# Obstacle avoiding robot car kit

**Who needs it and why**
- Children from 8 years, in schools, clubs and at home.
- They want a first machine to build that finds its own way round a room, with nothing to program.

**What it does**
- Drives on smooth hard floors and table tops, indoors.
- When it runs into a wall or a chair leg, it turns away and drives on without help.
- Has a face, and a switch whose working a child can see.

**Targets**
- Speed on fresh cells: 0.2 to 0.4 m/s.
- Supply: 3 V from two AA cells (IEC LR6, at most 14.5 mm across and 50.5 mm long), changed without tools.
- Size, ready to run: at most 120 mm long, 100 mm wide and 120 mm high.
- Mass with cells: at most 130 g.
- Survives being held still for 10 seconds with the power on.
- A dropped coin or pin can't lie across the two poles of the battery pack.

**Fits our kit range**
- The base takes add-ons: rows of holes at 5 mm pitch for 2.3 mm tapping screws.
- The buyer needs only one small cross-head screwdriver. Gears and electrical contacts may come ready assembled.

**Volume and cost**
- 50,000 kits a year.
- Shop price about 15 euros, so parts and packing without cells may cost at most 3 euros.
- Processes and suppliers are open.

The designer's answer:

## Turning away without a brain

The usual answer is a bumper switch, a small board and two motors. A second 17 g motor alone takes a 115 g car to 132 g, over the limit, and the electronics eat most of 3 euros. A reversing gearbox worked by a bumper needs only one motor, but many more moving pieces.

I choose one motor and a drive turret under the nose. An upright shaft carries a crown gear that drives the axle of two small wheels, and the turret swivels freely on that shaft. While the wheels can roll, the shaft's turn goes into rolling. When a wall stops the car, a wheel slips and the same turn swings the turret until it can pull away.

## The torque that decides between rolling and swinging

I estimate that a quarter of the 115 g rests on the drive wheels, 0.28 N. At a friction of 0.8, each tyre grips with 0.11 N. Both wheels are fast on the axle, 26.4 mm apart and 16 mm across. With shaft torque T in N·mm and a crown-to-pinion ratio of 20:14, the tyre forces add up to 0.7T/8 and differ by T/13.2. The harder-working tyre therefore carries 0.082T and slips at T = 1.4 N·mm. The car then pulls with 0.7 × 1.4/8 = 0.12 N. Rolling drag at 3% of the weight is 0.034 N, so the turret should stay straight on a smooth floor or table top. Nothing senses a table's edge, so I have to ask whether the kit may call for a border there.

A size 130 motor gives 0.45 N·mm rated and 1.8 stalled. Through 30:1 at an estimated 35% efficiency, the shaft gets 4.7 and 19 N·mm. The wheels slip long before the motor stalls.

## A flat motor and a worm

An upright motor would stand over 28 mm above the chassis and still need several spur pairs. Lying flat beside the shaft, with its axis 10.25 mm away, it fits under a roof 17.4 mm above the chassis, and one worm gives 30:1. The worm wastes most of the power, but there is torque to spare.

With the crown stage the ratio is 30 × 14/20 = 21. At 6,000 rpm loaded, the tyres run at 286 rpm, or 0.24 m/s. At the motor's free speed of 8,000 rpm it would be 0.32 m/s.

The motor loads the gears most when a child holds both turret and wheels. The crown then pushes on the pinion with 19/5.45 = 3.5 N over 0.7 mm of tooth width, about 36 MPa in the PA6 pinion. Fingers that twist them against the worm, which can't run backwards, can load the teeth more; what these bear must be measured. Worm and pinion are PA6; worm wheel and crown are acetal, so unlike plastics rub on each other.

Both drive shafts are 2 mm steel with a 3 mm part whose shoulders stop the pressed pieces, all but the far drive wheel. That sets the end play without shims. One moulding, the turret body, holds the shaft, the axle and a rib behind the crown, so it alone sets the mesh.

## Rear wheels that don't fight the nose

The rear wheels are 34 mm across and 77 mm apart, on a 2 mm axle that runs in two supports. If both were fast on the axle, they would scrub in every turn. Each carries about 0.42 N, so at a friction of 0.3 the nose would need 2 × 0.3 × 0.42 × 38.5/65.5 = 0.15 N sideways, more than the 0.12 N it can pull. So only the right wheel is pressed on. The left runs free between two sleeves.

## Chassis, cells and a visible circuit

The chassis is a 2 mm ABS plate, 50 by 95 mm. A 1 mm steel plate of that outline weighs about 21 g against 6 g and would use up the mass limit. Its front is a fork with a 20 mm gap, because the finished gear unit is wider than its neck above and below and has to slide in from the front.

The cells lie across the car over the rear axle, in an open holder. The two screws that hold it go on through the chassis into the axle supports, so they fasten three pieces at once. Moving the cells forward would load the drive wheels more, but would lose that shared joint. Each cell clicks past lips into its own bay, against a spring of about 7 N.

The switch is a 33 mm steel blade between the two cells. It pivots on a rivet and drops into a sprung clip, so the gap in the circuit is plain to see. A wave washer holds it where it is left. On the holder's left wall, a rib between the poles stands 2.1 mm out, against 2.0 mm for the solder tags. Inside the wall it runs 7 mm in between the cells and rises 16 mm above the chassis, just higher than the cells.

Two 1.1 mm leads run from the tags under the chassis and up through the fork to the motor. Neither crosses a moving joint.

## The face on one post

The face is a 36 by 60 mm ABS hole plate with two bought eyes, carried by one 2 mm post. A push at its top acts 84 mm above the chassis, so 3 N gives 3 × 84/0.785 = 320 MPa, about where the post bends for good. A second post would add a rod, a socket and a screw. A single 3 mm post would bring the stress down to 95 MPa, so post and sockets must grow before release.

## Processes that suit 3 euros

At 50,000 a year, all my plastic pieces are injection moulded: ABS for housings and plates, PP for wheels, TPE for tyres. The stepped shafts are cold headed rather than turned, which saves material and time. Contacts are stamped and rivets headed. Motor, eyes, springs, washers and the five identical screws are bought.

## Order of assembly and service

At the factory, the crown is pressed on the shaft, which goes up through turret body, washer and lower case before the worm wheel is pressed on top. Pinion, axle, turret floor and wheels follow. The motor drops in with its worm, and the upper case snaps over it on three loops. The leads are soldered to their tags before these are riveted to the ABS holder, which the heat would soften. Tags, joints and rivet ends on the left wall then get a brushed coat of insulating silicone, free of solvent, which could craze the ABS.

The buyer fits supports, holder, rear axle and wheels to the chassis, slides in the gear unit, connects the leads and adds the face. To reach the motor later, the face is unscrewed first, as it hangs over the gear unit; the upper case can then be unclipped.

## Check against the brief

- **Turns away by itself:** to be tested. In a square hit the turret's floor touches first, 14 mm ahead of the shaft, but the wheels sweep about 16.5 mm and must push the car back as they swing.
- **Speed:** met by calculation, 0.24 m/s loaded and at most 0.32, within 0.2 to 0.4.
- **Supply and cell change:** met. The bays are 14.7 mm wide for cells of up to 14.5. A 50.5 mm cell leaves its spring 54.1 − 50.5 = 3.6 mm, and fingers reach the cells where the side walls are only 4 mm high.
- **Size:** met. It is about 106 mm long with the switch shut and the turret at its worst angle, 88 mm wide, and 107.5 mm high over the eyes, within 120 × 100 × 120.
- **Mass:** met on an estimate of 115 g, against 130.
- **Held for 10 seconds:** to be tested. The pinion's 36 MPa is near the 45 or so at which moist PA6 yields, and rests on an estimated efficiency. The heat of 0.7 A × 3 V × 10 s = 21 J warms a 17 g motor by only about 3 K on average. Teeth, press fits and winding need a trial. There is no fuse.
- **Coin or pin across the poles:** met inside the holder, missed at the motor, and to be tested outside the holder with real solder joints. With no fuse, a short could burn a child. The motor's tags stand up bare, 12 mm apart, and the leads join them to the poles, so a coin across them shorts the cells while the switch is shut. They need an insulating cap, which isn't in the model yet. Inside, a rib of 2.1 mm would end 2.8 − 2.1 = 0.7 mm short of the plus cell's shoulder, and a 0.6 mm pin could drop in and lie across that cell's nub and the other cell's spring. So the rib runs 7 mm in, which is 7 − 4.1 = 2.9 mm past the bare minus end. Its top, at 16 mm, is higher than the fattest cell's, at 1.2 + 14.5 = 15.7 mm, so a pin can't slant over it from pole to pole. Outside, the rib is higher than the tags, but only by about 0.1 mm. It can't grow, as the left wheel runs 1.4 mm from it, and end play and wobble can halve that. There the silicone coat has to insulate the joints; a sleeve wouldn't cover the red lead's, which leaves its tag sideways. A lead on its tag stands about 2.3 mm out and the wheel 3.6 mm, so a 0.3 mm coat keeps 3.6 − 2.3 − 0.3 − 0.7 = 0.3 mm at worst. Whether it covers every point of solder, and withstands a pin that the wheel drags over it, is to be tested, and I won't release the car before that.
- **Add-on holes:** met. Rows of 1.9 mm holes run along the chassis at 5 mm pitch.
- **One screwdriver:** met for all five screws. Whether a child can push on the knurled post and axle pieces by hand, and make a lasting joint at the motor's tags, is to be tested.
- **Cost:** not costed. One motor, no board, moulded gears and headed shafts serve it, but quotes must still show that parts and packing stay within 3 euros.

The known weak spots are the light load on the drive wheels, which limits the car to smooth floors, the single post until it is thickened, the motor's bare tags until they are capped, and the worm's poor efficiency.

design.py (build123d, millimetres) builds the pieces and their assembly, and ends with product, the parts list, where each made piece names the folder of its shop programs. Its other words: bodies: what moves as one, the first standing still; joins: how the copies of a body hold; joints: a tree, each at 0 in the pose drawn; holds_by: the pair that keeps a setting, or hand, or load; stops: copies that meet at the end of a range; couples: gears, screws, belts and cables; rolls: how it runs on the floor; cables: drawn only; order: each copy with the way it comes from, and how far; show: about six seconds of the product at work; slack: loose by nature, but captive; along: threaded on before the wire is fixed; bends: pressed aside as the other moves; yearly: how many are made in a year; spec: the ratings, loads, sizes and flows of such a product; drives: what moves each axis. Part 1 of 2:

FILE: design.py
"""Obstacle avoiding robot car kit: a bump-and-go drive under a hole plate, with two AA cells, a knife switch and a face."""

from math import acos, atan2, cos, degrees, pi, radians, sin, tan

from build123d import *


# ---- common to all pieces
DRAFT = 1.0
ROD_D = 2.0
ROD_LEAD_IN = 0.3
PRESS_D = 1.95  # in the tough plastics, on a 2 mm rod whose knurl stands out to 2.15
POST_SEAT_D = 1.97  # a lighter grip, as ABS crazes
PILOT_D = 1.9  # the plates' holes, for 2.3 tapping screws
RUN_D = 2.2
JOURNAL_D, JOURNAL_RUN_D = 3, 3.2  # the thick part of both drive shafts, whose shoulders stop the pressed pieces
LEAD_IN = 0.3
SCREW_D, SCREW_L, SCREW_HEAD_D, SCREW_HEAD_H = 2.3, 8, 4.4, 1.9
SCREW_CLEAR_D = 2.6
LATCH_PLAY = 0.15  # behind a catch that has clicked
PITCH = 5  # of the kit's hole plates
PLATE_T = 2
FOOT = (Align.CENTER, Align.CENTER, Align.MIN)

# ---- chassis
CHASSIS_TOP = 21.5
CHASSIS_UNDER = CHASSIS_TOP - PLATE_T
CHASSIS_W, ARM_W = 50, 15
ARM_X = (CHASSIS_W - ARM_W) / 2
LOBE_Y = -20
GAP_END_Y, TAIL_Y, TAIL_R = 45, 67.5, 3
SLOT_W = 2.4
SLOTS_Y = ((-17, -3), (28, 57))
EAR_HOLES = ((-ARM_X - PITCH, LOBE_Y - PITCH / 2), (ARM_X + PITCH, LOBE_Y + 2.5 * PITCH))
POST_AT = (-ARM_X - PITCH, LOBE_Y + 1.5 * PITCH)
BOSS_D, SCREW_BOSS_L, POST_SEAT_L, SEAT_FLOOR_T = 4.8, 4.8, 5, 1  # under the ears and the post, from the top face

# ---- rear axle
REAR_Y = 50
WHEEL_D, WHEEL_W, TRACK = 34, 11, 77
REAR_Z = WHEEL_D / 2
BLOCKS, BLOCK_H, BLOCK_W, TONGUE_W, TONGUE_REACH = 28, 0.7, 1.8, 1.1, 1.1
WHEEL_RIM_T, WHEEL_WEB_T, SPOKES, SPOKE_T, SPOKE_IN, SPOKE_OUT = 1.8, 1.8, 6, 1.1, 3.6, 1.7
WHEEL_HUB_D, WHEEL_HUB_IN, WHEEL_HUB_OUT = 5.4, 7.5, 3
SLEEVE_D, SLEEVE_L, SLEEVE_X = 5, 3.4, 25.7
WHEEL_BORE_END = 1.5  # the axle bottoms in the right wheel's blind bore
REAR_AXLE_ENDS = (-(TRACK + WHEEL_W) / 2, TRACK / 2 + WHEEL_BORE_END)
REAR_AXLE_L = REAR_AXLE_ENDS[1] - REAR_AXLE_ENDS[0]
FREE_PLAY = 0.2  # the left wheel runs free between two sleeves, so that the car turns without scrub
FREE_HUB_IN, FREE_HUB_OUT = TRACK / 2 - SLEEVE_X - SLEEVE_L - FREE_PLAY, WHEEL_W / 2 - SLEEVE_L - FREE_PLAY
END_SLEEVE_X = -REAR_AXLE_ENDS[0] - SLEEVE_L
SUPPORT_T, SUPPORT_H, SUPPORT_BOSS_D, SUPPORT_SCREW_Y = 1.2, 6, 4.4, 3.5
LUG_X, LUG_T, LUG_R = 8, 2.4, 2.6
PEG_H, SUPPORT_PEG_D, HOLDER_PEG_D = 1.8, 1.95, 1.75  # they stand in the chassis' holes: the supports' tight, the holder's free
SUPPORT_PEGS = ((PITCH, -PITCH / 2), (PITCH, PITCH / 2))

# ---- gears, module 0.5, 20 degrees
MODULE, PRESSURE_ANGLE, BACKLASH = 0.5, 20, 0.07
WORM_PITCH_D, WORM_L, WORM_LEAD, WORM_CHAMFER = 5.5, 9, pi * MODULE, 1.2
WORM_WHEEL_TEETH, WORM_WHEEL_W, WORM_WHEEL_WEB, WORM_WHEEL_RIM_D = 30, 3, 1.4, 11.2
WORM_NOSE_L = 1  # carries the gate beyond the thread
CROWN_TEETH, CROWN_T, CROWN_R, CROWN_ROOT = 20, 1.2, 5.9, 0.75  # its root lies above the pitch plane
# At each radius the flanks lean so far that the crown has the pinion's base pitch. Over all the play of shaft and axle,
# 0.15 either way, the backlash is 0.06 to 0.3 and 1.3 teeth or more are in contact.
CROWN_SECTIONS = ((5.1, 0.5, 0.26, 23), (5.8, 0.25, 0.16, 35))  # radius, tip below the pitch plane, tip width, flank angle
CROWN_TOP, CROWN_BORE_END, CROWN_PIN_L, CROWN_FOOT_D = 2.2, -1.4, 3.3, 1.2
PINION_TEETH, PINION_FROM, PINION_TO, PINION_HUB_TO, PINION_DEDENDUM = 14, 4.4, 6.4, 7.65, 0.7
HUB_D, PINION_HUB_D = 5, 4.4
WORM_OFFSET = (WORM_PITCH_D + MODULE * WORM_WHEEL_TEETH) / 2

# ---- motor, size 130
MOTOR_D, MOTOR_FLATS, CAN_L, CAP_L = 20, 15, 20, 5
MOTOR_NOSE_D, MOTOR_NOSE_L, MOTOR_TAIL_D, MOTOR_TAIL_L, MOTOR_SHAFT_L = 6, 1.6, 10, 2, 9.5
BRUSH_COVER, BRUSH_COVER_T, BRUSH_COVER_AT = (9.6, 3.2), 0.5, 2  # from the can's end
CAP_SLOT, CAP_SLOT_AT = (2.4, 0.5), 4.1
TERMINAL, TERMINAL_X, TERMINAL_HOLE_D = (0.3, 3.2, 2.4), 6, 1.2

# ---- gear case: its origin is the drive shaft on the chassis' top, the motor lies along its y
SHAFT_AT, CASE_TURN = (-1, -15.5), -5
WALL, FLOOR_T, DECK_Z, ROOF_Z = 1.1, 1.2, 13.4, 17.4
MOTOR_Y, MOTOR_Z = 8.4, FLOOR_T + MOTOR_FLATS / 2
WORM_Y = 6
NOSE_CREASE, NOSE_CORNER, NOSE_ROUND = (-0.4, -10), (15.4, -5.9), ((-6.5, -8.2), (-11.1, -2.5))
GEAR_HOUSE_BACK = ((15.4, 10.2), (-6, 10.2), (-11.1, 5.5))
DECK_FOLDS = ((-2, 0, 3), (-5, 0.3, 3), (-11, 2.1, 0))  # y, how far the deck has dropped there, and the fold's radius
MOTOR_HOUSE = ((-1.2, 7), (20.3, 7), (20.3, 13), (21.7, 13.6), (21.7, 26.5), (-1.2, 19.7))
MOTOR_ROOM = ((-0.1, 8.1), (19.2, 8.1), (19.2, 13.6), (20.6, 14), (20.6, 36), (-0.1, 36))
CORNER_WINDOW, CORNER_WINDOW_Z = ((15.6, 6.5), (20.6, 6.5), (20.6, 15), (15.6, 15)), 12.2
CORNER_WALL_Z, CORNER_CRADLE, CORNER_CRADLE_Z = 8, ((16, 8), (20.3, 8), (20.3, 12.8), (16, 12.8)), 5.2
CLIP_GUARDS = (((20.8, 13.2), (22.7, 14.1), (22.7, 16.4), (20.8, 17.3)), ((20.8, 23.1), (22.7, 24), (22.7, 26.9), (20.8, 26.3)))
ROOF_TAB_AT, ROOF_TAB_R, ROOF_TAB_BLEND = (8.6, 23.5), 2.6, 1.5
PANEL_AT, PANEL, PANEL_DEPTH = (10.5, 13), (17.6, 9.4), 0.15
DOWELS, DOWEL_POST_D, DOWEL_D, DOWEL_L = ((-11.7, -2.7), (-11.7, 4.9)), 3.6, 1.7, 2.4
DECK_RING_D, DECK_RING_H, DECK_EDGE_R = 5.6, 0.3, 0.3
NOSE_ANGLE = degrees(atan2(NOSE_CORNER[1] - NOSE_CREASE[1], NOSE_CORNER[0] - NOSE_CREASE[0]))
FRONT_CLIP_AT, RECESS_W, RECESS_DEPTH = 10.9, 7.2, 0.5
SIDE_CLIPS = ((MOTOR_HOUSE[4][0], 20.2, -90), (MOTOR_HOUSE[0][0], 15.5, 90))
LOOP_W, LOOP_T, LOOP_GAP, LOOP_WINDOW_W, LOOP_Z = 6, 1.1, 0.1, 3, 11.3
CATCH_W, CATCH_OUT, CATCH_Z, CATCH_RAMP = 2.4, 0.64, 9.2, 1.8
EAR_R, EAR_H, EAR_EDGE_R, EAR_BOSS_D, EAR_BOSS_H = 3.7, 2.6, 0.5, 5.4, 3.4
EAR_PAD_AT, EAR_PAD_D, EAR_PAD_H = (-13.4, -6.8), 3.4, 3.4
RIB_T, RIB_Z = 1.1, 6.2
EAR_RIBS = (((-18.6, -9.8), (-8.3, -7.5)), ((-20.2, -6.3), (-13.7, -3)), ((21.5, 7.1), (15.5, 5.7)))
EAR_WEBS = (((-18.6, -9.8), (-6, -7), (-9, -0.6), (-20.2, -6.3)), ((21.5, 7.1), (22, 14), (14, 14), (14, 5.4)))
SHAFT_BOSS_D, SHAFT_BOSS_Z = 5.8, 5.9
SADDLE_W, SADDLE_T, TAIL_SADDLE_W = 7.8, 1.3, 12.6
SADDLE_PLAY, MOTOR_END_PLAY, ROOF_UNDER = 0.1, 0.3, FLOOR_T + MOTOR_FLATS + 0.15
END_PLAY, DECK_GAP = 0.3, 1  # under the worm wheel's hub, set by the shaft's shoulders, and over it
WORM_WHEEL_HUB = (SHAFT_BOSS_Z + END_PLAY - MOTOR_Z, DECK_Z - WALL - DECK_GAP - MOTOR_Z)
WORM_BORE_L = MOTOR_SHAFT_L - MOTOR_Y + WORM_Y  # the motor's shaft bottoms in it

# ---- turret: its origin is on the floor under the drive shaft, its axle lies along its y
TURRET_TURN = -20
TYRE_D, TYRE_W, TYRE_EDGE_R, DRIVE_TRACK = 16, 3.6, 1.4, 26.4
AXLE_Z = TYRE_D / 2
CROWN_Z = AXLE_Z + MODULE * PINION_TEETH / 2
RIM_D, BEAD_H, BEAD_W, TYRE_STRETCH = 11, 0.5, 1.2, 0.3
BEAD_ARCS, BEAD_GAP = 4, 20  # degrees between two arcs
DRIVE_RIM_T, DRIVE_WEB_T, DRIVE_HUB_D, DRIVE_HUB_IN, DRIVE_HUB_OUT = 1.2, 1.4, 5, 2.7, 2
AXLE_END = DRIVE_TRACK / 2 + DRIVE_HUB_OUT  # flush with the hubs, so that a flat ram stops on it
AXLE_COLLAR = (PINION_HUB_TO, DRIVE_TRACK / 2 - DRIVE_HUB_IN)  # between the pinion and the wheel on its side
SHAFT_ENDS = (CROWN_Z + CROWN_TOP - CROWN_PIN_L, CHASSIS_TOP + DECK_Z + 1.7)
SHAFT_JOURNAL = (CROWN_Z + CROWN_TOP, CHASSIS_TOP + MOTOR_Z + WORM_WHEEL_HUB[0])  # between the crown and the worm wheel
MESH_PLAY, CROWN_RISE = 0.15, 0.05  # under the crown's foot and over its back, and over its hub, which the teeth push up
CROWN_FOOT = AXLE_Z + ROD_D / 2 + MESH_PLAY - CROWN_Z
WASHER_D, WASHER_T, TURRET_HUB_D = 7, 0.5, 5.8
TURRET_R, TURRET_FRONT, TURRET_CORNER_R, TURRET_TOP = 9.3, 7.6, 1.8, 16.4
NECK_R, NECK_TOP = 7, 20
SKIRT_R, SKIRT_FLATS, SKIRT_Z, SKIRT_T, SKIRT_EDGE_R = 14, 20.6, 2.7, 1.3, 0.3
TURRET_RIM_Z = SKIRT_Z + SKIRT_T
HOOK_W, HOOK_BARB, HOOK_RAMP, HOOK_PLAY, HOOK_TURN = 3.4, 0.4, 1.1, 0.1, 135
SLIT_W, SLIT_TOP = 1, 11  # the rear hooks spring between two slits, the front one with its flat wall
BARB_Z = SKIRT_Z - HOOK_PLAY
TURRET_HUB_END, TURRET_HUB_TOP = CROWN_Z + CROWN_TOP + CROWN_RISE, CHASSIS_TOP - WASHER_T
AXLE_PAD_R, AXLE_PAD_OUT, AXLE_PAD_IN = 2.8, (9.8, SKIRT_FLATS / 2), 7.7  # round the axle's holes
BACKING_FROM = 4.6  # the rib behind the crown, over the pinion

# ---- cell holder for two IEC LR6 (AA) cells: its origin is the middle of its underside
HOLDER_Y = REAR_Y + SUPPORT_SCREW_Y
HOLDER_L, HOLDER_W, HOLDER_H, HOLDER_T, HOLDER_DRAFT, HOLDER_CORNER_R = 59, 32.8, 13.3, 1.2, 0.6, 2.5
CELL_D, CELL_L, CELL_NUB_D, CELL_NUB_L = 14.3, 50.3, 5.1, 1.2
CELL_Y, CELL_Z = 7.75, HOLDER_T + CELL_D / 2
END_OUT = HOLDER_L / 2 - CELL_Z * tan(radians(HOLDER_DRAFT))  # the end wall's faces at the contacts
END_IN = END_OUT - HOLDER_T
SIDE_IN = HOLDER_W / 2 - HOLDER_T - 0.05
SIDE_WALL = ((6.5, 4, 1), (9.3, 11.9, 2), (20.3, 11.9, 2.5), (23, 5.3, 1))  # x, z, corner radius
# Each bay is 14.7 wide, for the fattest LR6. Lip and fin leave it a mouth of 13.7, so that each cell clicks in by itself
LIP_X, LIP_L, LIP_Y, LIP_Z, LIP_ROOT_Z, LIP_WINDOW_W = 14.5, 6, 14.15, 11.6, 10.1, 1.6
CRADLE_X, CRADLE_H, CRADLE_D, FIN_L, FIN_T, FIN_H = 10.5, 4.5, 14.8, 6, 1.15, 11.4
GUARD_T, GUARD_OUT, GUARD_H = 1.2, 2.2, 11.4  # the rib between the pack's two poles, outside the left wall, where the red lead crosses it
GUARD_IN, GUARD_IN_H = 7, 16  # inside, it runs in past the minus end and stands above the fattest LR6, so that no pin can slant over it
HOLDER_PEGS = [(side * (ARM_X + PITCH), REAR_Y + 1.5 * PITCH - HOLDER_Y) for side in (-1, 1)]
# Semi-tubular rivets: only the thin tube is rolled over, with about 0.35 kN, which the solid shank bears without swelling
STUD_D, STUD_HOLE_D, STUD_BORE_D, STUD_BORE_IN, STUD_CURL_D = 2, 2.1, 1.6, 0.4, 3.2
PIVOT_HEAD_H, PIVOT_SHOULDER_D, BLADE_HOLE_D = 0.7, 3, 3.1
BLADE_L, BLADE_W, BLADE_T, BLADE_EYE_R = 30, 3.5, 0.8, 3
BLADE_OPEN = 68
BLADE_OUTLINE = ((-BLADE_EYE_R, -BLADE_EYE_R, 2.8), (1.7, -BLADE_EYE_R, 2), (3.4, -BLADE_W / 2, 1), (BLADE_L, -BLADE_W / 2, 1.6),
                 (BLADE_L, BLADE_W / 2, 1.6), (3.4, BLADE_W / 2, 1), (1.7, BLADE_EYE_R, 2), (-BLADE_EYE_R, BLADE_EYE_R, 2.8))
BLADE_SHUT, BLADE_BACK = 19, 120
STOP_T, STOPS = 1.3, ((BLADE_SHUT, 10.6, 12.4), (BLADE_BACK, -13.2, -11.4))  # the ribs that end its swing: angle, y from, to
STRIP_T, PAD_T, PAD_R = 0.4, 0.3, 2.7  # of the tags and the clip, and the pads under the contacts
WAVE_WASHER_BORE, WAVE_WASHER_D, WAVE_WASHER_T = 3.2, 6, 0.5  # as fitted, it presses with 6 N
PIVOT_HEAD_D = WAVE_WASHER_D  # the washer's rim bears on this head or on the blade's eye, whichever way up it lies
PIVOT_SHOULDER_L = BLADE_T + WAVE_WASHER_T
SPRING_WIRE, SPRING_D, SPRING_TIP_D, SPRING_COILS = 0.5, 5.6, 4.6, 3
SPRING_EYE_BORE, SPRING_FREE = 2.2, 7.5
STUD_HEAD_D = SPRING_TIP_D - 2 * SPRING_WIRE - 0.3  # it goes in through the spring's last coil, and covers the eye
STUD_SEAT = PAD_T + STRIP_T  # how far the clip's spring stands off the wall
STUD_GRIP = SPRING_WIRE + STUD_SEAT + HOLDER_T
STUD_HEAD_H = PIVOT_SHOULDER_L + PIVOT_HEAD_H - STUD_SEAT - SPRING_WIRE  # both cells get the same room
SPRING_L = 2 * END_IN - PAD_T - PIVOT_SHOULDER_L - PIVOT_HEAD_H - CELL_L
PADS = ((1, CELL_Y, PAD_T), (-1, -CELL_Y, PAD_T), (-1, CELL_Y, PAD_T + SPRING_WIRE))  # end, y, height: all three rivets get one grip
CLIP_EYE_R, CLIP_REACH, CLIP_ARM_W, CLIP_DROP = 2.7, 9.3, 3, 7
CLIP_BEND_Y, CLIP_BEND_R, CLIP_FLARE, CLIP_FLARE_L = 4.5, 0.8, 35, 1.2
DIMPLE_D, DIMPLE_H, DETENT_HOLE_D = 0.6, 0.3, 1.3  # the clip's dimple clicks into a hole of the shut blade
DIMPLE_X = CLIP_REACH - CLIP_ARM_W / 2
DETENT_AT = (2 * CELL_Y - DIMPLE_X) / cos(radians(BLADE_SHUT))
DIMPLE_AT = (DIMPLE_X, DETENT_AT * sin(radians(BLADE_SHUT)))
CLIP_ARM = ((CLIP_REACH - CLIP_ARM_W, CLIP_ARM_W - CLIP_DROP, 1), (CLIP_EYE_R, CLIP_ARM_W - CLIP_DROP, 1), (CLIP_EYE_R, CLIP_EYE_R, 2.6),
            (-CLIP_EYE_R, CLIP_EYE_R, 2.6), (-CLIP_EYE_R, -CLIP_DROP, 1), (CLIP_REACH, -CLIP_DROP, 1))
TAG_W, TAG_BEND_X, TAG_BEND_R, TAG_BEND, TAG_EAR_L = 3.6, 2.2, 0.5, 25, 3.6  # the ear stands off the wall
TAG_HOLE_AT, TAG_HOLE_D = 2, 1.3  # along the ear

# ---- face: its origin is the middle of its back's lower edge
FACE_W, FACE_H, FACE_Z, FACE_CORNER_R = 36, 60, 45.5, 0.8
FACE_COLUMNS, FACE_SINK_D = (2.5, 7.3, 12, 15.7), 2.5
FACE_WINDOWS = ((4.6, 13.5, 24.7, 55), (4.6, 10, 4.7, 15.3))  # x and z from, to
FACE_MIDDLE_HOLE = 25
FACE_SCREW_AT = (-FACE_COLUMNS[-1], 1.5 * PITCH)
FACE_AHEAD, FACE_BOSS_W, FACE_BOSS_L = 2.5, 4.6, 3  # the back's distance from the post, and the square boss on it
CONNECTOR_W, CONNECTOR_LUG_T, SOCKET_END = 5, 3, 7.5
CONNECTOR_LUG_Y = FACE_BOSS_L - FACE_AHEAD
POST_L = 33
SOCKET_FLOOR = FACE_Z + FACE_SCREW_AT[1] - (CHASSIS_TOP - POST_SEAT_L + POST_L)
EYE_AT, EYE_D, EYE_H, EYE_CROWN_R, EYE_FILM_T, EYE_DISC_T = (9.4, 56), 12, 2.8, 2.2, 0.25, 0.5
EYE_BRIM, PUPIL_D, PUPIL_DROP = 0.5, 6.5, 1.8

# ---- places
CASE = Location((*SHAFT_AT, CHASSIS_TOP), (0, 0, CASE_TURN))
TURRET = Location((*SHAFT_AT, 0), (0, 0, TURRET_TURN))
MOTOR = CASE * Location((WORM_OFFSET, MOTOR_Y, MOTOR_Z), (90, 0, 0))
AXLE = TURRET * Location((0, 0, AXLE_Z), (-90, 0, 0))
REAR_HOOKS = [Location((0, 0), side * HOOK_TURN) * Pos(TURRET_R, 0) for side in (1, -1)]  # on the turret; a hook's x points out of the wall
HOOKS = [*REAR_HOOKS, Pos(TURRET_FRONT, 0)]
TAG_EAR = Location((TAG_BEND_X, 0, STRIP_T + TAG_BEND_R), (0, -TAG_BEND, 0)) * Pos(0, 0, -STRIP_T - TAG_BEND_R)  # on the tag
REAR = Location((0, REAR_Y, REAR_Z), (0, 90, 0))
HOLDER = Location((0, HOLDER_Y, CHASSIS_TOP))
FACE = Location((POST_AT[0] - FACE_SCREW_AT[0], POST_AT[1] - FACE_AHEAD, FACE_Z), (90, 0, 0))
EARS = [tuple((CASE.inverse() * Pos(*hole)).position)[:2] for hole in EAR_HOLES]
FRONT_CLIP = Location(NOSE_CREASE, NOSE_ANGLE) * Location((FRONT_CLIP_AT, 0), 180)  # a clip's y points out of the wall
CLIPS = [FRONT_CLIP * Pos(0, -RECESS_DEPTH), *[Location((x, y), turn) for x, y, turn in SIDE_CLIPS]]


def lean(height, draft=DRAFT):
    return height * tan(radians(draft))


def polygon(points):
    """An outline through (x, y) or (x, y, corner radius)."""
    with BuildSketch() as outline:
        Polygon(*[p[:2] for p in points], align=None)
        for x, y, radius in (p for p in points if len(p) > 2 and p[2]):
            fillet(outline.vertices().sort_by_distance((x, y, 0))[0], radius)
    return outline.sketch


def oblong(x0, x1, y0, y1):
    return polygon(((x0, y0), (x1, y0), (x1, y1), (x0, y1)))


def disc(d, at=(0, 0)):
    with BuildSketch() as outline:
        with Locations(at):
            Circle(d / 2)
    return outline.sketch


def drafted(outline, z0, z1, draft=DRAFT):
    """A prism that has the outline at z0 and narrows by the draft toward z1, which may lie above or below."""
    with BuildPart() as prism:
        extrude(outline, abs(z1 - z0), taper=draft)
        if z1 < z0:
            mirror(about=Plane.XY, mode=Mode.REPLACE)
    return prism.part.moved(Pos(0, 0, z0))


def turned(profile):
    """A solid about z from (r, z) or (r, z, corner radius)."""
    with BuildPart() as solid:
        revolve(Plane.XZ * polygon(profile), Axis.Z)
    return solid.part


def bore(d, z0, z1):
    """A through hole with a lead-in at both mouths."""
    r = d / 2
    return turned(((0, z0), (r + LEAD_IN, z0), (r, z0 + LEAD_IN), (r, z1 - LEAD_IN), (r + LEAD_IN, z1), (0, z1)))


def plain_bore(d, mouth, end):
    """A hole with a lead-in at its mouth only."""
    r, inward = d / 2, LEAD_IN if end > mouth else -LEAD_IN
    return turned(((0, mouth), (r + LEAD_IN, mouth), (r, mouth + inward), (r, end), (0, end)))


def peg(d, length):
    r = d / 2
    return turned(((0, 0), (r, 0), (r, length - LEAD_IN), (r - LEAD_IN, length), (0, length)))


def rod_profile(start, end, journal=()):
    """Chamfered at both ends; between the two heights of journal it is thicker."""
    r = ROD_D / 2
    thick = [(r, journal[0]), *[(JOURNAL_D / 2, z) for z in journal], (r, journal[1])] if journal else []
    return ((0, start), (r - ROD_LEAD_IN, start), (r, start + ROD_LEAD_IN), *thick, (r, end - ROD_LEAD_IN), (r - ROD_LEAD_IN, end), (0, end))


def rod(start, end, journal=()):
    with BuildPart() as pin:
        revolve(Plane.XZ * polygon(rod_profile(start, end, journal)), Axis.Z)
    return pin.part


def spur_outline(teeth, dedendum=1.25 * MODULE):
    """Involute teeth, with a tooth on +x."""
    pitch_r = MODULE * teeth / 2
    base_r, tip_r, root_r = pitch_r * cos(radians(PRESSURE_ANGLE)), pitch_r + MODULE, pitch_r - dedendum
    start_r = max(base_r, root_r)

    def involute(r):
        return tan(acos(base_r / r)) - acos(base_r / r)

    def flank(r, tooth, side):
        half = (pi * MODULE / 2 - BACKLASH) / (2 * pitch_r) + involute(pitch_r) - involute(max(r, base_r))
        angle = 2 * pi * tooth / teeth + side * half
        return r * cos(angle), r * sin(angle)

    with BuildSketch() as outline:
        with BuildLine():
            for k in range(teeth):
                for side in (-1, 1):
                    Line(flank(root_r, k, side), flank(start_r, k, side))
                    Spline(*[flank(start_r + (tip_r - start_r) * (n / 5) ** 2, k, side) for n in range(6)])
                Line(flank(tip_r, k, -1), flank(tip_r, k, 1))
                Line(flank(root_r, k, 1), flank(root_r, k + 1, -1))
        make_face()
    return outline.sketch


# ======== chassis and rear axle

def chassis_holes():
    rows = [LOBE_Y - PITCH / 2 + PITCH * k for k in range(round((TAIL_Y - LOBE_Y) / PITCH))]
    middle = [LOBE_Y - PITCH + PITCH * k for k in range(len(rows) + 1)]
    half = [(ARM_X + side * PITCH, y) for side in (-1, 1) for y in rows]
    half += [(ARM_X, y) for y in middle if not any(y0 - 2 < y < y1 + 2 for y0, y1 in SLOTS_Y)]
    half += [(PITCH * (k + 0.5), y) for k in range(2) for y in rows if y > GAP_END_Y + 2]
    return [(side * x, y) for side in (-1, 1) for x, y in half]


def make_chassis():
    inner, outer = ARM_X - ARM_W / 2, CHASSIS_W / 2
    with BuildPart() as chassis:
        with BuildSketch():
            add(polygon(((-outer, LOBE_Y), (-inner, LOBE_Y), (-inner, GAP_END_Y, TAIL_R), (inner, GAP_END_Y, TAIL_R),
                         (inner, LOBE_Y), (outer, LOBE_Y), (outer, TAIL_Y, TAIL_R), (-outer, TAIL_Y, TAIL_R))))
            with Locations((-ARM_X, LOBE_Y), (ARM_X, LOBE_Y)):
                Circle(ARM_W / 2)
            for y0, y1 in SLOTS_Y:
                with Locations((-ARM_X, (y0 + y1) / 2), (ARM_X, (y0 + y1) / 2)):
                    RectangleRounded(SLOT_W, y1 - y0, 0.3, mode=Mode.SUBTRACT)
        extrude(amount=PLATE_T)
        for at in EAR_HOLES:
            add(drafted(disc(BOSS_D, at), PLATE_T, PLATE_T - SCREW_BOSS_L))
        add(drafted(disc(BOSS_D, POST_AT), PLATE_T, PLATE_T - POST_SEAT_L - SEAT_FLOOR_T))
        with Locations(*[at for at in chassis_holes() if at != POST_AT]):
            Hole(PILOT_D / 2)
        for d, depth, holes in ((PILOT_D, SCREW_BOSS_L, EAR_HOLES), (POST_SEAT_D, POST_SEAT_L, [POST_AT])):
            with Locations(*[(x, y, PLATE_T) for x, y in holes]):
                CounterSinkHole(d / 2, d / 2 + 0.2, depth, counter_sink_angle=90)
    return chassis.part


def make_axle_support():
    """Two pegs locate it in the holes of the chassis and hold it until it is screwed. Two screw bosses, so that one piece serves both sides."""
    half, drop = SUPPORT_SCREW_Y + SUPPORT_BOSS_D / 2 + 0.3, CHASSIS_UNDER - REAR_Z
    with BuildPart() as support:
        extrude(polygon(((-3, -half, 2.5), (LUG_X, -half, 1), (LUG_X, half, 1), (-3, half, 2.5))), -SUPPORT_T)
        for side in (-1, 1):
            add(drafted(disc(SUPPORT_BOSS_D, (0, side * SUPPORT_SCREW_Y)), -SUPPORT_T, -SUPPORT_H))
        lug = polygon(((-LUG_R - 0.6, -SUPPORT_T), (-LUG_R, -drop - LUG_R, LUG_R - 0.2), (LUG_R, -drop - LUG_R, LUG_R - 0.2), (LUG_R + 0.6, -SUPPORT_T)))
        with BuildPart():
            extrude(Plane.YZ * lug, LUG_X)
            add(drafted(oblong(LUG_X - LUG_T, LUG_X, -half, half), -SUPPORT_T, -SUPPORT_H), mode=Mode.INTERSECT)
        with Locations(*SUPPORT_PEGS):
            add(peg(SUPPORT_PEG_D, PEG_H))
        add(support_axle_hole(), mode=Mode.SUBTRACT)
        with Locations((0, -SUPPORT_SCREW_Y), (0, SUPPORT_SCREW_Y)):
            CounterSinkHole(PILOT_D / 2 - 0.05, PILOT_D / 2 + LEAD_IN, counter_sink_angle=90)
    return support.part


def support_axle_hole():
    r = RUN_D / 2
    pin = turned(((0, LUG_X - LUG_T), (r, LUG_X - LUG_T), (r, LUG_X - LEAD_IN), (r + LEAD_IN, LUG_X), (0, LUG_X)))
    return pin.moved(Location((0, 0, REAR_Z - CHASSIS_UNDER), (0, 90, 0)))


def make_rear_axle():
    """Knurled under the sleeves and the right wheel."""
    return rod(0, REAR_AXLE_L)


def make_sleeve():
    with BuildPart() as sleeve:
        add(drafted(disc(SLEEVE_D), 0, SLEEVE_L))
        add(bore(PRESS_D, 0, SLEEVE_L), mode=Mode.SUBTRACT)
    return sleeve.part


def tread_block():
    """A block on +x that runs from the +z face to a narrower tongue past the middle."""
    w, t, end = BLOCK_W / 2, TONGUE_W / 2, WHEEL_W / 2
    outline = polygon(((-t, -TONGUE_REACH), (t, -TONGUE_REACH), (t, TONGUE_REACH), (w, TONGUE_REACH), (w - lean(end), end),
                       (lean(end) - w, end), (-w, TONGUE_REACH), (-t, TONGUE_REACH)))
    with BuildPart() as block:
        extrude(Plane.YZ.offset(WHEEL_D / 2 - BLOCK_H - 0.3) * outline, BLOCK_H + 0.5)
        add(barrel(WHEEL_D / 2), mode=Mode.INTERSECT)
    return block.part


def barrel(r):
    end = WHEEL_W / 2
    return turned(((0, -end), (r - lean(end), -end), (r, -TONGUE_REACH), (r, TONGUE_REACH), (r - lean(end), end), (0, end)))


def treaded_wheel(hole, hub_in, hub_out):
    """About z, with the long hub toward -z."""
    root_r, web = WHEEL_D / 2 - BLOCK_H, WHEEL_WEB_T / 2
    inside_r = root_r - WHEEL_RIM_T
    with BuildPart() as wheel:
        add(barrel(root_r))
        for side, hub, spoke in ((1, hub_out, SPOKE_OUT), (-1, hub_in, SPOKE_IN)):
            add(drafted(disc(2 * inside_r), side * WHEEL_W / 2, side * web), mode=Mode.SUBTRACT)
            add(drafted(disc(WHEEL_HUB_D), side * web, side * hub))
            with PolarLocations(0, SPOKES):
                add(drafted(oblong(WHEEL_HUB_D / 2 - 0.8, inside_r + 0.4, -SPOKE_T / 2, SPOKE_T / 2), side * web, side * spoke))
        block = tread_block()
        with PolarLocations(0, BLOCKS):
            add(block)
        with PolarLocations(0, BLOCKS, start_angle=180 / BLOCKS):
            add(block, rotation=(180, 0, 0))
        add(hole, mode=Mode.SUBTRACT)
    return wheel.part


def make_rear_wheel():
    return treaded_wheel(plain_bore(PRESS_D, -WHEEL_HUB_IN, WHEEL_BORE_END), WHEEL_HUB_IN, WHEEL_HUB_OUT)


def make_free_wheel():
    return treaded_wheel(bore(RUN_D, -FREE_HUB_IN, FREE_HUB_OUT), FREE_HUB_IN, FREE_HUB_OUT)


# ======== gear case

def gear_house_outline(inset=0):
    with BuildSketch() as outline:
        with BuildLine():
            Polyline(NOSE_CREASE, NOSE_CORNER, *GEAR_HOUSE_BACK, NOSE_ROUND[1])
            ThreePointArc(NOSE_ROUND[1], NOSE_ROUND[0], NOSE_CREASE)
        make_face()
        if inset:
            offset(amount=-inset, kind=Kind.INTERSECTION)
    return outline.sketch


def gear_house(inset=0):
    """The low front of the upper case, whose deck falls toward the nose; with an inset, the room in it."""
    top, reach = DECK_Z - inset, 20
    side_view = polygon(((reach, 0), (reach, top), *[(y, top - drop, r) for y, drop, r in DECK_FOLDS], (DECK_FOLDS[-1][0], 0)))
    recess = oblong(-RECESS_W / 2 - inset, RECESS_W / 2 + inset, -RECESS_DEPTH - inset - lean(DECK_Z - FLOOR_T), 2)
    with BuildPart() as house:
        add(drafted(gear_house_outline(inset), FLOOR_T, DECK_Z + 1))
        extrude(Plane.YZ * side_view, reach, both=True, mode=Mode.INTERSECT)
        if not inset:
            deck = house.faces().filter_by(lambda f: f.normal_at().Z > 0.9)
            rim = deck.edges().filter_by(lambda e: sum(e in face.edges() for face in deck) == 1)
            fillet(rim.filter_by(lambda e: e.center().Y < DECK_FOLDS[1][0]), DECK_EDGE_R)
        with Locations(FRONT_CLIP):
            add(drafted(recess, DECK_Z, 0), mode=Mode.SUBTRACT)
    return house.part


def roof_tab():
    """A round tab that blends into the roof's rear edge."""
    (x0, y0), (x1, y1) = MOTOR_HOUSE[-1], MOTOR_HOUSE[-2]
    inside = lean(ROOF_Z) + 0.05
    with BuildSketch() as outline:
        add(polygon(((x0 + 1, y0 - 1), (x1 - 1, y0 - 1), *[(x, y0 - inside + (x - x0) * (y1 - y0) / (x1 - x0)) for x in (x1 - 1, x0 + 1)])))
        add(disc(2 * ROOF_TAB_R, ROOF_TAB_AT))
        fillet(outline.vertices().filter_by(lambda v: abs((Vector(v) - ROOF_TAB_AT).length - ROOF_TAB_R) < 1e-4), ROOF_TAB_BLEND)
    return outline.sketch


def upper_case_rooms():
    """All that the core forms in the upper case."""
    with BuildPart() as shoulder:
        extrude(Plane.XZ.offset(-MOTOR_Y) * disc(MOTOR_D + 0.2, (WORM_OFFSET, MOTOR_Z)), -CAN_L / 2)
        add(drafted(oblong(WORM_OFFSET, MOTOR_D + 1, 0, CAN_L), CORNER_WINDOW_Z, FLOOR_T + MOTOR_FLATS), mode=Mode.INTERSECT)
    return [gear_house(WALL), drafted(polygon(MOTOR_ROOM), FLOOR_T, ROOF_UNDER), drafted(polygon(CORNER_WINDOW), FLOOR_T, CORNER_WINDOW_Z), shoulder.part,
            *[drafted(disc(DOWEL_D + 0.15, at), FLOOR_T, DECK_Z - WALL - 0.2, 0.5) for at in DOWELS]]


def catch():
    """The rib that a loop rides up and drops over."""
    side_view = polygon(((-0.6, FLOOR_T), (0, FLOOR_T), (CATCH_OUT, FLOOR_T + CATCH_RAMP), (CATCH_OUT - lean(CATCH_Z - FLOOR_T - CATCH_RAMP), CATCH_Z), (-0.6, CATCH_Z)))
    with BuildPart() as rib:
        extrude(Plane.YZ * side_view, CATCH_W, both=True)
        add(drafted(oblong(-CATCH_W / 2, CATCH_W / 2, -2, 2), FLOOR_T, CATCH_Z), mode=Mode.INTERSECT)
    return rib.part


def make_upper_case():
    with BuildPart() as case:
        add(gear_house())
        for outline in (MOTOR_HOUSE, *CLIP_GUARDS):
            add(drafted(polygon(outline), FLOOR_T, ROOF_Z))
        for at in DOWELS:
            add(drafted(disc(DOWEL_POST_D, at), FLOOR_T, DECK_Z - (0.2 if at[1] < DECK_FOLDS[0][0] else 0)))
        with Locations(*CLIPS):
            add(catch())
        for room in upper_case_rooms():
            add(room, mode=Mode.SUBTRACT)
        extrude(Plane.XY.offset(ROOF_UNDER) * roof_tab(), ROOF_Z - ROOF_UNDER)
        with BuildSketch(Plane.XY.offset(ROOF_Z)):
            with Locations(PANEL_AT):
                Rectangle(*PANEL)
        extrude(amount=-PANEL_DEPTH, mode=Mode.SUBTRACT)
        extrude(Plane.XY.offset(DECK_Z + DECK_RING_H) * disc(DECK_RING_D), -2 * DECK_RING_H)
        add(bore(RUN_D, DECK_Z - WALL, DECK_Z + DECK_RING_H), mode=Mode.SUBTRACT)
    return case.part


def loop_window():
    return drafted(oblong(-LOOP_WINDOW_W / 2, LOOP_WINDOW_W / 2, 0, LOOP_GAP + LOOP_T + 1), 0, CATCH_Z + LATCH_PLAY)


def loop():
    """A springy arch that stands on the lower case, outside the upper one's wall."""
    front_view = polygon(((-LOOP_W, 0), (LOOP_W, 0), (LOOP_W, LOOP_Z - 3), (LOOP_W / 2 - 0.8, LOOP_Z), (0.8 - LOOP_W / 2, LOOP_Z), (-LOOP_W, LOOP_Z - 3)))
    with BuildPart() as arch:
        add(drafted(oblong(-LOOP_W / 2, LOOP_W / 2, LOOP_GAP, LOOP_GAP + LOOP_T), FLOOR_T, LOOP_Z, 0.6))
        extrude(Plane.XZ * front_view, 3, both=True, mode=Mode.INTERSECT)
        extrude(oblong(-LOOP_W / 2, LOOP_W / 2, -1, LOOP_GAP + LOOP_T), FLOOR_T)
    return arch.part


def ear_rib(start, end):
    """Rises from the ear to the case's wall."""
    run = Vector(end) - Vector(start)
    with BuildPart() as rib:
        add(drafted(oblong(0, run.length, -RIB_T / 2, RIB_T / 2), 0, RIB_Z + 1))
        extrude(Plane.XZ * polygon(((0, 0), (run.length, 0), (run.length, RIB_Z), (0, EAR_H))), RIB_T, both=True, mode=Mode.INTERSECT)
    return rib.part.moved(Location(start, degrees(atan2(run.Y, run.X))))


def make_lower_case():
    tail_y = MOTOR_Y + CAN_L + CAP_L + MOTOR_END_PLAY
    with BuildPart() as case:
        with BuildSketch():
            add(gear_house_outline())
            with Locations(FRONT_CLIP):
                add(oblong(-RECESS_W / 2, RECESS_W / 2, -RECESS_DEPTH, 1), mode=Mode.SUBTRACT)
            for outline in (MOTOR_HOUSE, *CLIP_GUARDS, *EAR_WEBS):
                add(polygon(outline))
            with Locations(*DOWELS):
                Circle(DOWEL_POST_D / 2)
            add(oblong(WORM_OFFSET - TAIL_SADDLE_W / 2, WORM_OFFSET + TAIL_SADDLE_W / 2, MOTOR_Y, tail_y + SADDLE_T))
        extrude(amount=FLOOR_T)
        with Locations(*EARS):
            add(turned(((0, 0), (EAR_R, 0), (EAR_R - lean(EAR_H), EAR_H, EAR_EDGE_R), (0, EAR_H))))
            add(drafted(disc(EAR_BOSS_D), EAR_H, EAR_BOSS_H))
        add(drafted(disc(EAR_PAD_D, EAR_PAD_AT), FLOOR_T, EAR_PAD_H))
        for start, end in EAR_RIBS:
            add(ear_rib(start, end))
        # the corner under the upper case's window
        add(drafted(oblong(CORNER_CRADLE[0][0] - 0.1, CORNER_CRADLE[1][0] - 0.4, MOTOR_Y - SADDLE_T, MOTOR_Y), FLOOR_T, CORNER_WALL_Z))
        with BuildPart():
            add(drafted(polygon(CORNER_CRADLE), FLOOR_T, CORNER_CRADLE_Z))
            extrude(Plane.XZ.offset(-MOTOR_Y) * disc(MOTOR_D + 0.1, (WORM_OFFSET, MOTOR_Z)), -CAN_L, mode=Mode.SUBTRACT)
        with Locations(*CLIPS):
            add(loop())
            add(loop_window(), mode=Mode.SUBTRACT)
        with Locations(*[(x, y, FLOOR_T) for x, y in DOWELS]):
            add(peg(DOWEL_D, DOWEL_L))
        add(drafted(disc(SHAFT_BOSS_D), FLOOR_T, SHAFT_BOSS_Z))
        # saddles for both bearing bosses of a size 130 motor, which keep the worm in mesh and take its thrust
        for y, width, d in ((MOTOR_Y - SADDLE_T, SADDLE_W, MOTOR_NOSE_D), (tail_y, TAIL_SADDLE_W, MOTOR_TAIL_D)):
            add(drafted(oblong(WORM_OFFSET - width / 2, WORM_OFFSET + width / 2, y, y + SADDLE_T), FLOOR_T, MOTOR_Z - 0.2))
            extrude(Plane.XZ.offset(-y) * disc(d + SADDLE_PLAY, (WORM_OFFSET, MOTOR_Z)), -SADDLE_T, mode=Mode.SUBTRACT)
        add(bore(JOURNAL_RUN_D, 0, SHAFT_BOSS_Z), mode=Mode.SUBTRACT)
        with Locations(*EARS):
            add(bore(SCREW_CLEAR_D, 0, EAR_BOSS_H), mode=Mode.SUBTRACT)
    return case.part


# ======== gears and shafts

def make_worm():
    """One start, right hand. At z = 0 the groove lies on +x."""
    pitch_r, flank = WORM_PITCH_D / 2, tan(radians(PRESSURE_ANGLE))
    root_r, tip_r = pitch_r - 1.25 * MODULE, pitch_r + MODULE
    half = [(r, WORM_LEAD / 4 + BACKLASH / 2 + (r - pitch_r) * flank) for r in (root_r, tip_r + 0.1)]
    with BuildPart() as groove:
        with BuildLine():
            Helix(WORM_LEAD, WORM_LEAD, pitch_r)
        with BuildSketch(Plane.XZ):
            Polygon(*half, *[(r, -z) for r, z in reversed(half)], align=None)
        sweep(is_frenet=True)
    with BuildPart() as worm:
        revolve(Plane.YZ * polygon(((0, 0), (tip_r - WORM_CHAMFER, 0), (tip_r, WORM_CHAMFER), (tip_r, WORM_L - WORM_CHAMFER),
                                    (tip_r - WORM_CHAMFER - WORM_NOSE_L, WORM_L + WORM_NOSE_L), (0, WORM_L + WORM_NOSE_L))), Axis.Z)
        for k in range(-1, int(WORM_L / WORM_LEAD) + 2):
            add(groove.part.moved(Pos(0, 0, k * WORM_LEAD)), mode=Mode.SUBTRACT)
        add(plain_bore(PRESS_D, 0, WORM_BORE_L), mode=Mode.SUBTRACT)
    return worm.part


def make_worm_wheel():
    """Straight teeth, about the worm's level at z = 0."""
    with BuildPart() as wheel:
        extrude(spur_outline(WORM_WHEEL_TEETH), WORM_WHEEL_W / 2, both=True)
        for side, hub in zip((-1, 1), WORM_WHEEL_HUB):
            add(drafted(disc(WORM_WHEEL_RIM_D), side * WORM_WHEEL_W / 2, side * WORM_WHEEL_WEB / 2, 5), mode=Mode.SUBTRACT)
            add(drafted(disc(HUB_D), side * WORM_WHEEL_WEB / 2, hub))
        add(plain_bore(PRESS_D, *WORM_WHEEL_HUB), mode=Mode.SUBTRACT)
    return wheel.part


def make_crown_gear():
    """Teeth downward, with the pitch plane at z = 0 and a tooth on +x. Its foot meets the axle before the teeth can wedge."""
    r, foot, back = HUB_D / 2, CROWN_FOOT_D / 2, CROWN_ROOT + CROWN_T
    with BuildPart() as tooth:
        for at, tip, width, angle in CROWN_SECTIONS:
            root = width / 2 + (tip + CROWN_ROOT) * tan(radians(angle))
            with BuildSketch(Plane.YZ.offset(at)):
                Polygon((-width / 2, -tip), (width / 2, -tip), (root, CROWN_ROOT), (-root, CROWN_ROOT), align=None)
        loft(ruled=True)
    with BuildPart() as crown:
        revolve(Plane.XZ * polygon(((0, CROWN_FOOT), (foot, CROWN_FOOT), (r - lean(CROWN_ROOT - CROWN_BORE_END), CROWN_BORE_END), (r, CROWN_ROOT),
                                    (CROWN_R, CROWN_ROOT), (CROWN_R, back), (r, back), (r, CROWN_TOP), (0, CROWN_TOP))), Axis.Z)
        with PolarLocations(0, CROWN_TEETH):
            add(tooth.part)
        add(plain_bore(PRESS_D, CROWN_TOP, CROWN_BORE_END), mode=Mode.SUBTRACT)
    return crown.part


def make_axle_pinion():
    with BuildPart() as pinion:
        extrude(spur_outline(PINION_TEETH, PINION_DEDENDUM), PINION_TO - PINION_FROM)
        Cylinder(PINION_HUB_D / 2, PINION_HUB_TO - PINION_FROM, align=FOOT)
        add(plain_bore(PRESS_D, PINION_HUB_TO - PINION_FROM, 0), mode=Mode.SUBTRACT)
    return pinion.part


def make_drive_shaft():
    """The crown gear and the worm wheel are pressed over knurls up to its shoulders."""
    return rod(*SHAFT_ENDS, SHAFT_JOURNAL)


def make_drive_axle():
    """Knurled under the pinion and both wheels. Its collar runs in the turret's wall, with the pinion and one wheel pressed up to it."""
    return rod(-AXLE_END, AXLE_END, AXLE_COLLAR)


# ======== turret

def turret_outline(inset=0):
    r, corner = TURRET_R - inset, TURRET_CORNER_R - inset
    with BuildSketch() as outline:
        Circle(r)
        add(oblong(0, r, -r, r), mode=Mode.SUBTRACT)
        add(polygon(((0, -r), (TURRET_FRONT - inset, -r, corner), (TURRET_FRONT - inset, r, corner), (0, r))))
    return outline.sketch


def turret_rooms():
    """All that the core forms in the turret body: the room round the hub and the hooks' slits."""
    roof, neck_roof = TURRET_TOP - WALL, NECK_TOP - WALL
    with BuildPart() as room:
        add(drafted(turret_outline(WALL), TURRET_RIM_Z, roof))
        add(drafted(disc(2 * (NECK_R - WALL)), roof, neck_roof))
        add(drafted(disc(TURRET_HUB_D), neck_roof, TURRET_HUB_END), mode=Mode.SUBTRACT)
        add(drafted(oblong(-AXLE_PAD_R, AXLE_PAD_R, AXLE_PAD_IN, TURRET_R), roof, TURRET_RIM_Z), mode=Mode.SUBTRACT)
        # keeps the crown in mesh if the turret cocks on its shaft
        add(drafted(oblong(-WALL / 2 - 0.1, WALL / 2 + 0.1, BACKING_FROM, TURRET_R), neck_roof, CROWN_Z + CROWN_ROOT + CROWN_T + MESH_PLAY), mode=Mode.SUBTRACT)
        for side in (1, -1):
            with Locations(*REAR_HOOKS):
                add(drafted(oblong(-2 * WALL, 0.5, *sorted((side * (HOOK_W / 2 + 0.1), side * (HOOK_W / 2 + 0.1 + SLIT_W)))), TURRET_RIM_Z, SLIT_TOP, 0.6))
    return room.part


def axle_hole(side, out=0):
    """A closed bearing in a side wall, with its lead-in outside: on +y for the axle's collar, on -y for the plain rod."""
    r, mouth = (JOURNAL_RUN_D if side > 0 else RUN_D) / 2, AXLE_PAD_OUT[side > 0] - lean(AXLE_Z - TURRET_RIM_Z)
    inner, end = AXLE_PAD_IN - 0.5, mouth + 0.1 + out
    pin = turned(((0, inner), (r, inner), (r, mouth - LEAD_IN), (r + LEAD_IN, mouth), (r + LEAD_IN, end), (0, end)))
    return pin.moved(Location((0, 0, AXLE_Z), (-90 * side, 0, 0)))


def make_turret_body():
    """This one moulding holds the shaft, the crown's back and the axle, and so sets the mesh."""
    hook = polygon(((0, TURRET_RIM_Z), (0, BARB_Z), (HOOK_BARB, BARB_Z), (HOOK_BARB, BARB_Z - 0.3), (-0.2, BARB_Z - HOOK_RAMP),
                    (0.25 - WALL, BARB_Z - HOOK_RAMP), (0.25 - WALL, TURRET_RIM_Z)))
    foot, top = AXLE_PAD_R + lean(AXLE_Z - TURRET_RIM_Z), AXLE_Z + AXLE_PAD_R
    pad = polygon(((-foot, TURRET_RIM_Z), (foot, TURRET_RIM_Z), (AXLE_PAD_R - lean(AXLE_PAD_R), top, AXLE_PAD_R - 0.2), (lean(AXLE_PAD_R) - AXLE_PAD_R, top, AXLE_PAD_R - 0.2)))
    with BuildPart() as body:
        add(drafted(turret_outline(), TURRET_RIM_Z, TURRET_TOP))
        fillet(body.edges().group_by(Axis.Z)[-1], 0.5)
        add(drafted(disc(2 * NECK_R), TURRET_TOP, NECK_TOP))
        add(drafted(disc(TURRET_HUB_D + 0.2), NECK_TOP, TURRET_HUB_TOP))
        with BuildPart():
            extrude(Plane.XZ * pad, SKIRT_R, both=True)
            add(drafted(oblong(-SKIRT_R, SKIRT_R, -AXLE_PAD_OUT[0], AXLE_PAD_OUT[1]), TURRET_RIM_Z, TURRET_TOP), mode=Mode.INTERSECT)
        add(turret_rooms(), mode=Mode.SUBTRACT)
        for place in HOOKS:
            extrude(place * (Plane.XZ * hook), HOOK_W / 2, both=True)
        add(bore(JOURNAL_RUN_D, TURRET_HUB_END, TURRET_HUB_TOP), mode=Mode.SUBTRACT)
        for side in (-1, 1):
            add(axle_hole(side), mode=Mode.SUBTRACT)
    return body.part


def make_turret_floor():
    """Snaps under the body on three hooks, and shuts the gears in."""
    with BuildPart() as floor:
        with BuildSketch(Plane.XY.offset(SKIRT_Z)) as plate:
            Circle(SKIRT_R)
            Rectangle(2 * SKIRT_R + 2, SKIRT_FLATS, mode=Mode.INTERSECT)
            fillet(plate.vertices(), 2)
        extrude(amount=SKIRT_T)
        fillet(floor.edges().group_by(Axis.Z)[-1], SKIRT_EDGE_R)
        with BuildSketch(Plane.XY.offset(SKIRT_Z)):
            with Locations(*HOOKS):
                add(oblong(-WALL - HOOK_BARB, HOOK_PLAY / 2, -HOOK_W / 2 - HOOK_PLAY, HOOK_W / 2 + HOOK_PLAY))
        extrude(amount=SKIRT_T, mode=Mode.SUBTRACT)
        # clears the pinion's teeth
        extrude(Plane.XZ.offset(0.5 - PINION_FROM) * disc(MODULE * (PINION_TEETH + 2) + 0.8, (0, AXLE_Z)), PINION_FROM - PINION_TO - 1, mode=Mode.SUBTRACT)
    return floor.part


def bead(play=0):
    """Arcs round the rim, which hold the tyre sideways and key it."""
    r, w = RIM_D / 2, BEAD_W / 2 + play
    section = polygon(((r - BEAD_H, -1.5 * w), (r + BEAD_H, -w / 2), (r + BEAD_H, w / 2), (r - BEAD_H, 1.5 * w)))
    span = 360 / BEAD_ARCS - BEAD_GAP + degrees(2 * play / r)
    with BuildPart() as arc:
        revolve(Plane.XZ * section, Axis.Z, span)
    return [arc.part.rotate(Axis.Z, 360 * k / BEAD_ARCS - span / 2) for k in range(BEAD_ARCS)]


def make_drive_wheel():
    """About z, with the tyre's middle at z = 0 and the long hub toward -z."""
    w = TYRE_W / 2
    with BuildPart() as wheel:
        Cylinder(RIM_D / 2, TYRE_W)
        add(bead())
        add(drafted(disc(RIM_D - 2 * DRIVE_RIM_T), -w, w - DRIVE_WEB_T), mode=Mode.SUBTRACT)
        add(drafted(disc(DRIVE_HUB_D), w - DRIVE_WEB_T, -DRIVE_HUB_IN))
        add(drafted(disc(DRIVE_HUB_D + 0.6), w, DRIVE_HUB_OUT, 30))
        add(bore(PRESS_D, -DRIVE_HUB_IN, DRIVE_HUB_OUT), mode=Mode.SUBTRACT)
    return wheel.part

def make_tyre():
    r, w = (RIM_D - TYRE_STRETCH) / 2, TYRE_W / 2
    with BuildPart() as tyre:
        revolve(Plane.XZ * polygon(((r, -w), (TYRE_D / 2, -w, TYRE_EDGE_R), (TYRE_D / 2, w, TYRE_EDGE_R), (r, w))), Axis.Z)
        add(bead(0.05), mode=Mode.SUBTRACT)
    return tyre.part


# ======== cell holder and knife switch

def lip_windows():
    """The floor is open under each lip, so that the core can form it."""
    window = drafted(oblong(-LIP_L / 2 - 0.2, LIP_L / 2 + 0.2, SIDE_IN + 0.25 - LIP_WINDOW_W, SIDE_IN + 0.25), 0, LIP_Z, HOLDER_DRAFT)
    return [window.moved(Location((x, 0, 0), (0, 0, turn))) for x in (-LIP_X, LIP_X) for turn in (0, 180)]


def contact_pad(end, y, height):
    """A seat on the inside of an end wall, which runs down to the floor."""
    top, foot, face = lean(HOLDER_H - CELL_Z, HOLDER_DRAFT), lean(CELL_Z, HOLDER_DRAFT), END_IN - height
    front_view = polygon(((y - PAD_R - 0.1, HOLDER_T), (y + PAD_R + 0.1, HOLDER_T), (y + PAD_R, CELL_Z + PAD_R, PAD_R - 0.1), (y - PAD_R, CELL_Z + PAD_R, PAD_R - 0.1)))
    side_view = polygon([(end * x, z) for x, z in ((face - foot, 0), (END_IN + HOLDER_T / 2, 0), (END_IN + HOLDER_T / 2, HOLDER_H), (face + top, HOLDER_H))])
    with BuildPart() as pad:
        extrude(Plane.YZ * front_view, HOLDER_L, both=True)
        extrude(Plane.XZ * side_view, HOLDER_W, both=True, mode=Mode.INTERSECT)
    return pad.part


def make_cell_holder():
    top, foot, out = lean(HOLDER_H - CELL_Z, HOLDER_DRAFT), lean(CELL_Z, HOLDER_DRAFT), HOLDER_L
    half_wall = (*SIDE_WALL, (out, SIDE_WALL[-1][1], 0), (out, 0, 0))
    side_view = polygon((*half_wall, *[(-x, z, r) for x, z, r in reversed(half_wall)]))
    tab_top = SIDE_WALL[1][1]
    lip = polygon(((SIDE_IN + 0.3, LIP_ROOT_Z), (LIP_Y, LIP_Z), (LIP_Y, tab_top, 0.2), (SIDE_IN + 0.3, tab_top)))
    with BuildPart() as holder:
        extrude(Plane.XZ * side_view, HOLDER_W, both=True)
        extrude(Plane.YZ * polygon(((-HOLDER_W / 2, 0), (HOLDER_W / 2, 0), (HOLDER_W / 2, tab_top, 1), (-HOLDER_W / 2, tab_top, 1))), out, both=True, mode=Mode.INTERSECT)
        add(drafted(oblong(-out, out, -SIDE_IN - lean(HOLDER_H, HOLDER_DRAFT), SIDE_IN + lean(HOLDER_H, HOLDER_DRAFT)), HOLDER_H, HOLDER_T, HOLDER_DRAFT), mode=Mode.SUBTRACT)
        for side in (-1, 1):
            end_wall = polygon(((side * (END_IN - foot), 0), (side * out, 0), (side * out, HOLDER_H), (side * (END_IN + top), HOLDER_H)))
            extrude(Plane.XZ * end_wall, HOLDER_W, both=True)
        add(drafted(oblong(-HOLDER_L / 2, HOLDER_L / 2, -HOLDER_W / 2, HOLDER_W / 2), 0, HOLDER_H + 1, HOLDER_DRAFT), mode=Mode.INTERSECT)
        fillet(holder.edges().filter_by(Axis.X).group_by(Axis.Z)[-1], HOLDER_CORNER_R)
        for window in lip_windows():
            add(window, mode=Mode.SUBTRACT)
        for x in (-LIP_X, LIP_X):
            for turn in (0, 180):
                extrude(Location((x, 0), turn) * (Plane.YZ * lip), LIP_L / 2, both=True)
        # ribs between the cells
        for x in (-CRADLE_X, CRADLE_X):
            with BuildPart():
                add(drafted(oblong(x - 0.6, x + 0.6, -CELL_Y + 2, CELL_Y - 2), HOLDER_T, CRADLE_H))
                for y in (-CELL_Y, CELL_Y):
                    extrude(Plane.YZ * disc(CRADLE_D, (y, CELL_Z)), HOLDER_L, both=True, mode=Mode.SUBTRACT)
            add(drafted(oblong(x - FIN_L / 2, x + FIN_L / 2, -FIN_T / 2, FIN_T / 2), HOLDER_T, FIN_H, HOLDER_DRAFT))
        for pad in PADS:
            add(contact_pad(*pad))
        add(drafted(oblong(-END_OUT - GUARD_OUT, -END_IN - HOLDER_T / 2, -GUARD_T / 2, GUARD_T / 2), 0, GUARD_H, HOLDER_DRAFT))
        add(drafted(oblong(-END_IN - HOLDER_T / 2, GUARD_IN - END_IN, -FIN_T / 2, FIN_T / 2), HOLDER_T, GUARD_IN_H, HOLDER_DRAFT))
        with Locations(*[Location(at) * Rot(180, 0, 0) for at in HOLDER_PEGS]):
            add(peg(HOLDER_PEG_D, PEG_H))
        # two ribs, each with a face on which the blade's edge comes to lie
        for angle, y0, y1 in STOPS:
            with BuildPart():
                add(drafted(oblong(END_IN - STOP_T, END_IN + HOLDER_T / 2, y0, y1), HOLDER_T, HOLDER_H, HOLDER_DRAFT))
                extrude(Plane.YZ * oblong(0, BLADE_L, -BLADE_W / 2, BLADE_W / 2).moved(Location((-CELL_Y, CELL_Z), angle)), out, mode=Mode.SUBTRACT)
        for side in (-1, 1):
            add(stud_holes(side), mode=Mode.SUBTRACT)
        with Locations((-ARM_X, 0), (ARM_X, 0)):
            add(bore(SCREW_CLEAR_D, 0, HOLDER_T), mode=Mode.SUBTRACT)
    return holder.part


def stud_holes(side, out=HOLDER_L / 2):
    with BuildPart() as pins:
        with BuildSketch(Plane.YZ.offset(side * (END_IN - 1))):
            with Locations((-CELL_Y, CELL_Z), (CELL_Y, CELL_Z)):
                Circle(STUD_HOLE_D / 2)
        extrude(amount=side * (out - END_IN + 1))
    return pins.part


def stud_head(d, height):
    return ((0, height), (d / 2 - 0.2, height), (d / 2, height - 0.2), (d / 2, 0))


CONTACT_HEAD = (*stud_head(STUD_HEAD_D, STUD_HEAD_H), (STUD_D / 2, 0))
PIVOT_HEAD = (*stud_head(PIVOT_HEAD_D, PIVOT_HEAD_H), (PIVOT_SHOULDER_D / 2, 0), (PIVOT_SHOULDER_D / 2, -PIVOT_SHOULDER_L), (STUD_D / 2, -PIVOT_SHOULDER_L))
PIVOT_GRIP = PIVOT_SHOULDER_L + HOLDER_T


def tubular_profile(head, grip, tail=0):
    """A rivet whose head stands on z = 0, with its tube straight and so much longer than the grip."""
    r, end, floor = STUD_BORE_D / 2, -grip - tail, STUD_BORE_IN - grip
    return (*head, (STUD_D / 2, end), (r, end), (r, floor), (0, floor + 0.3))


def rolled_rivet(head, grip):
    middle = (STUD_BORE_D + STUD_CURL_D) / 4
    with BuildPart() as stud:
        with BuildSketch(Plane.XZ):
            with Locations((middle, -grip)):
                Circle(middle - STUD_BORE_D / 2)
                Circle(middle - STUD_D / 2, mode=Mode.SUBTRACT)
                Rectangle(STUD_D, STUD_D, align=(Align.CENTER, Align.MIN), mode=Mode.SUBTRACT)
            add(polygon(tubular_profile(head, grip)))
        revolve(axis=Axis.Z)
    return stud.part


def make_contact_stud():
    """Its head is a cell's plus contact, or clamps a spring's eye."""
    return rolled_rivet(CONTACT_HEAD, STUD_GRIP)


def make_pivot_stud():
    """A cell's plus contact and the blade's pivot. Its shoulder stands on the wall, and so sets the wave washer's height."""
    return rolled_rivet(PIVOT_HEAD, PIVOT_GRIP)
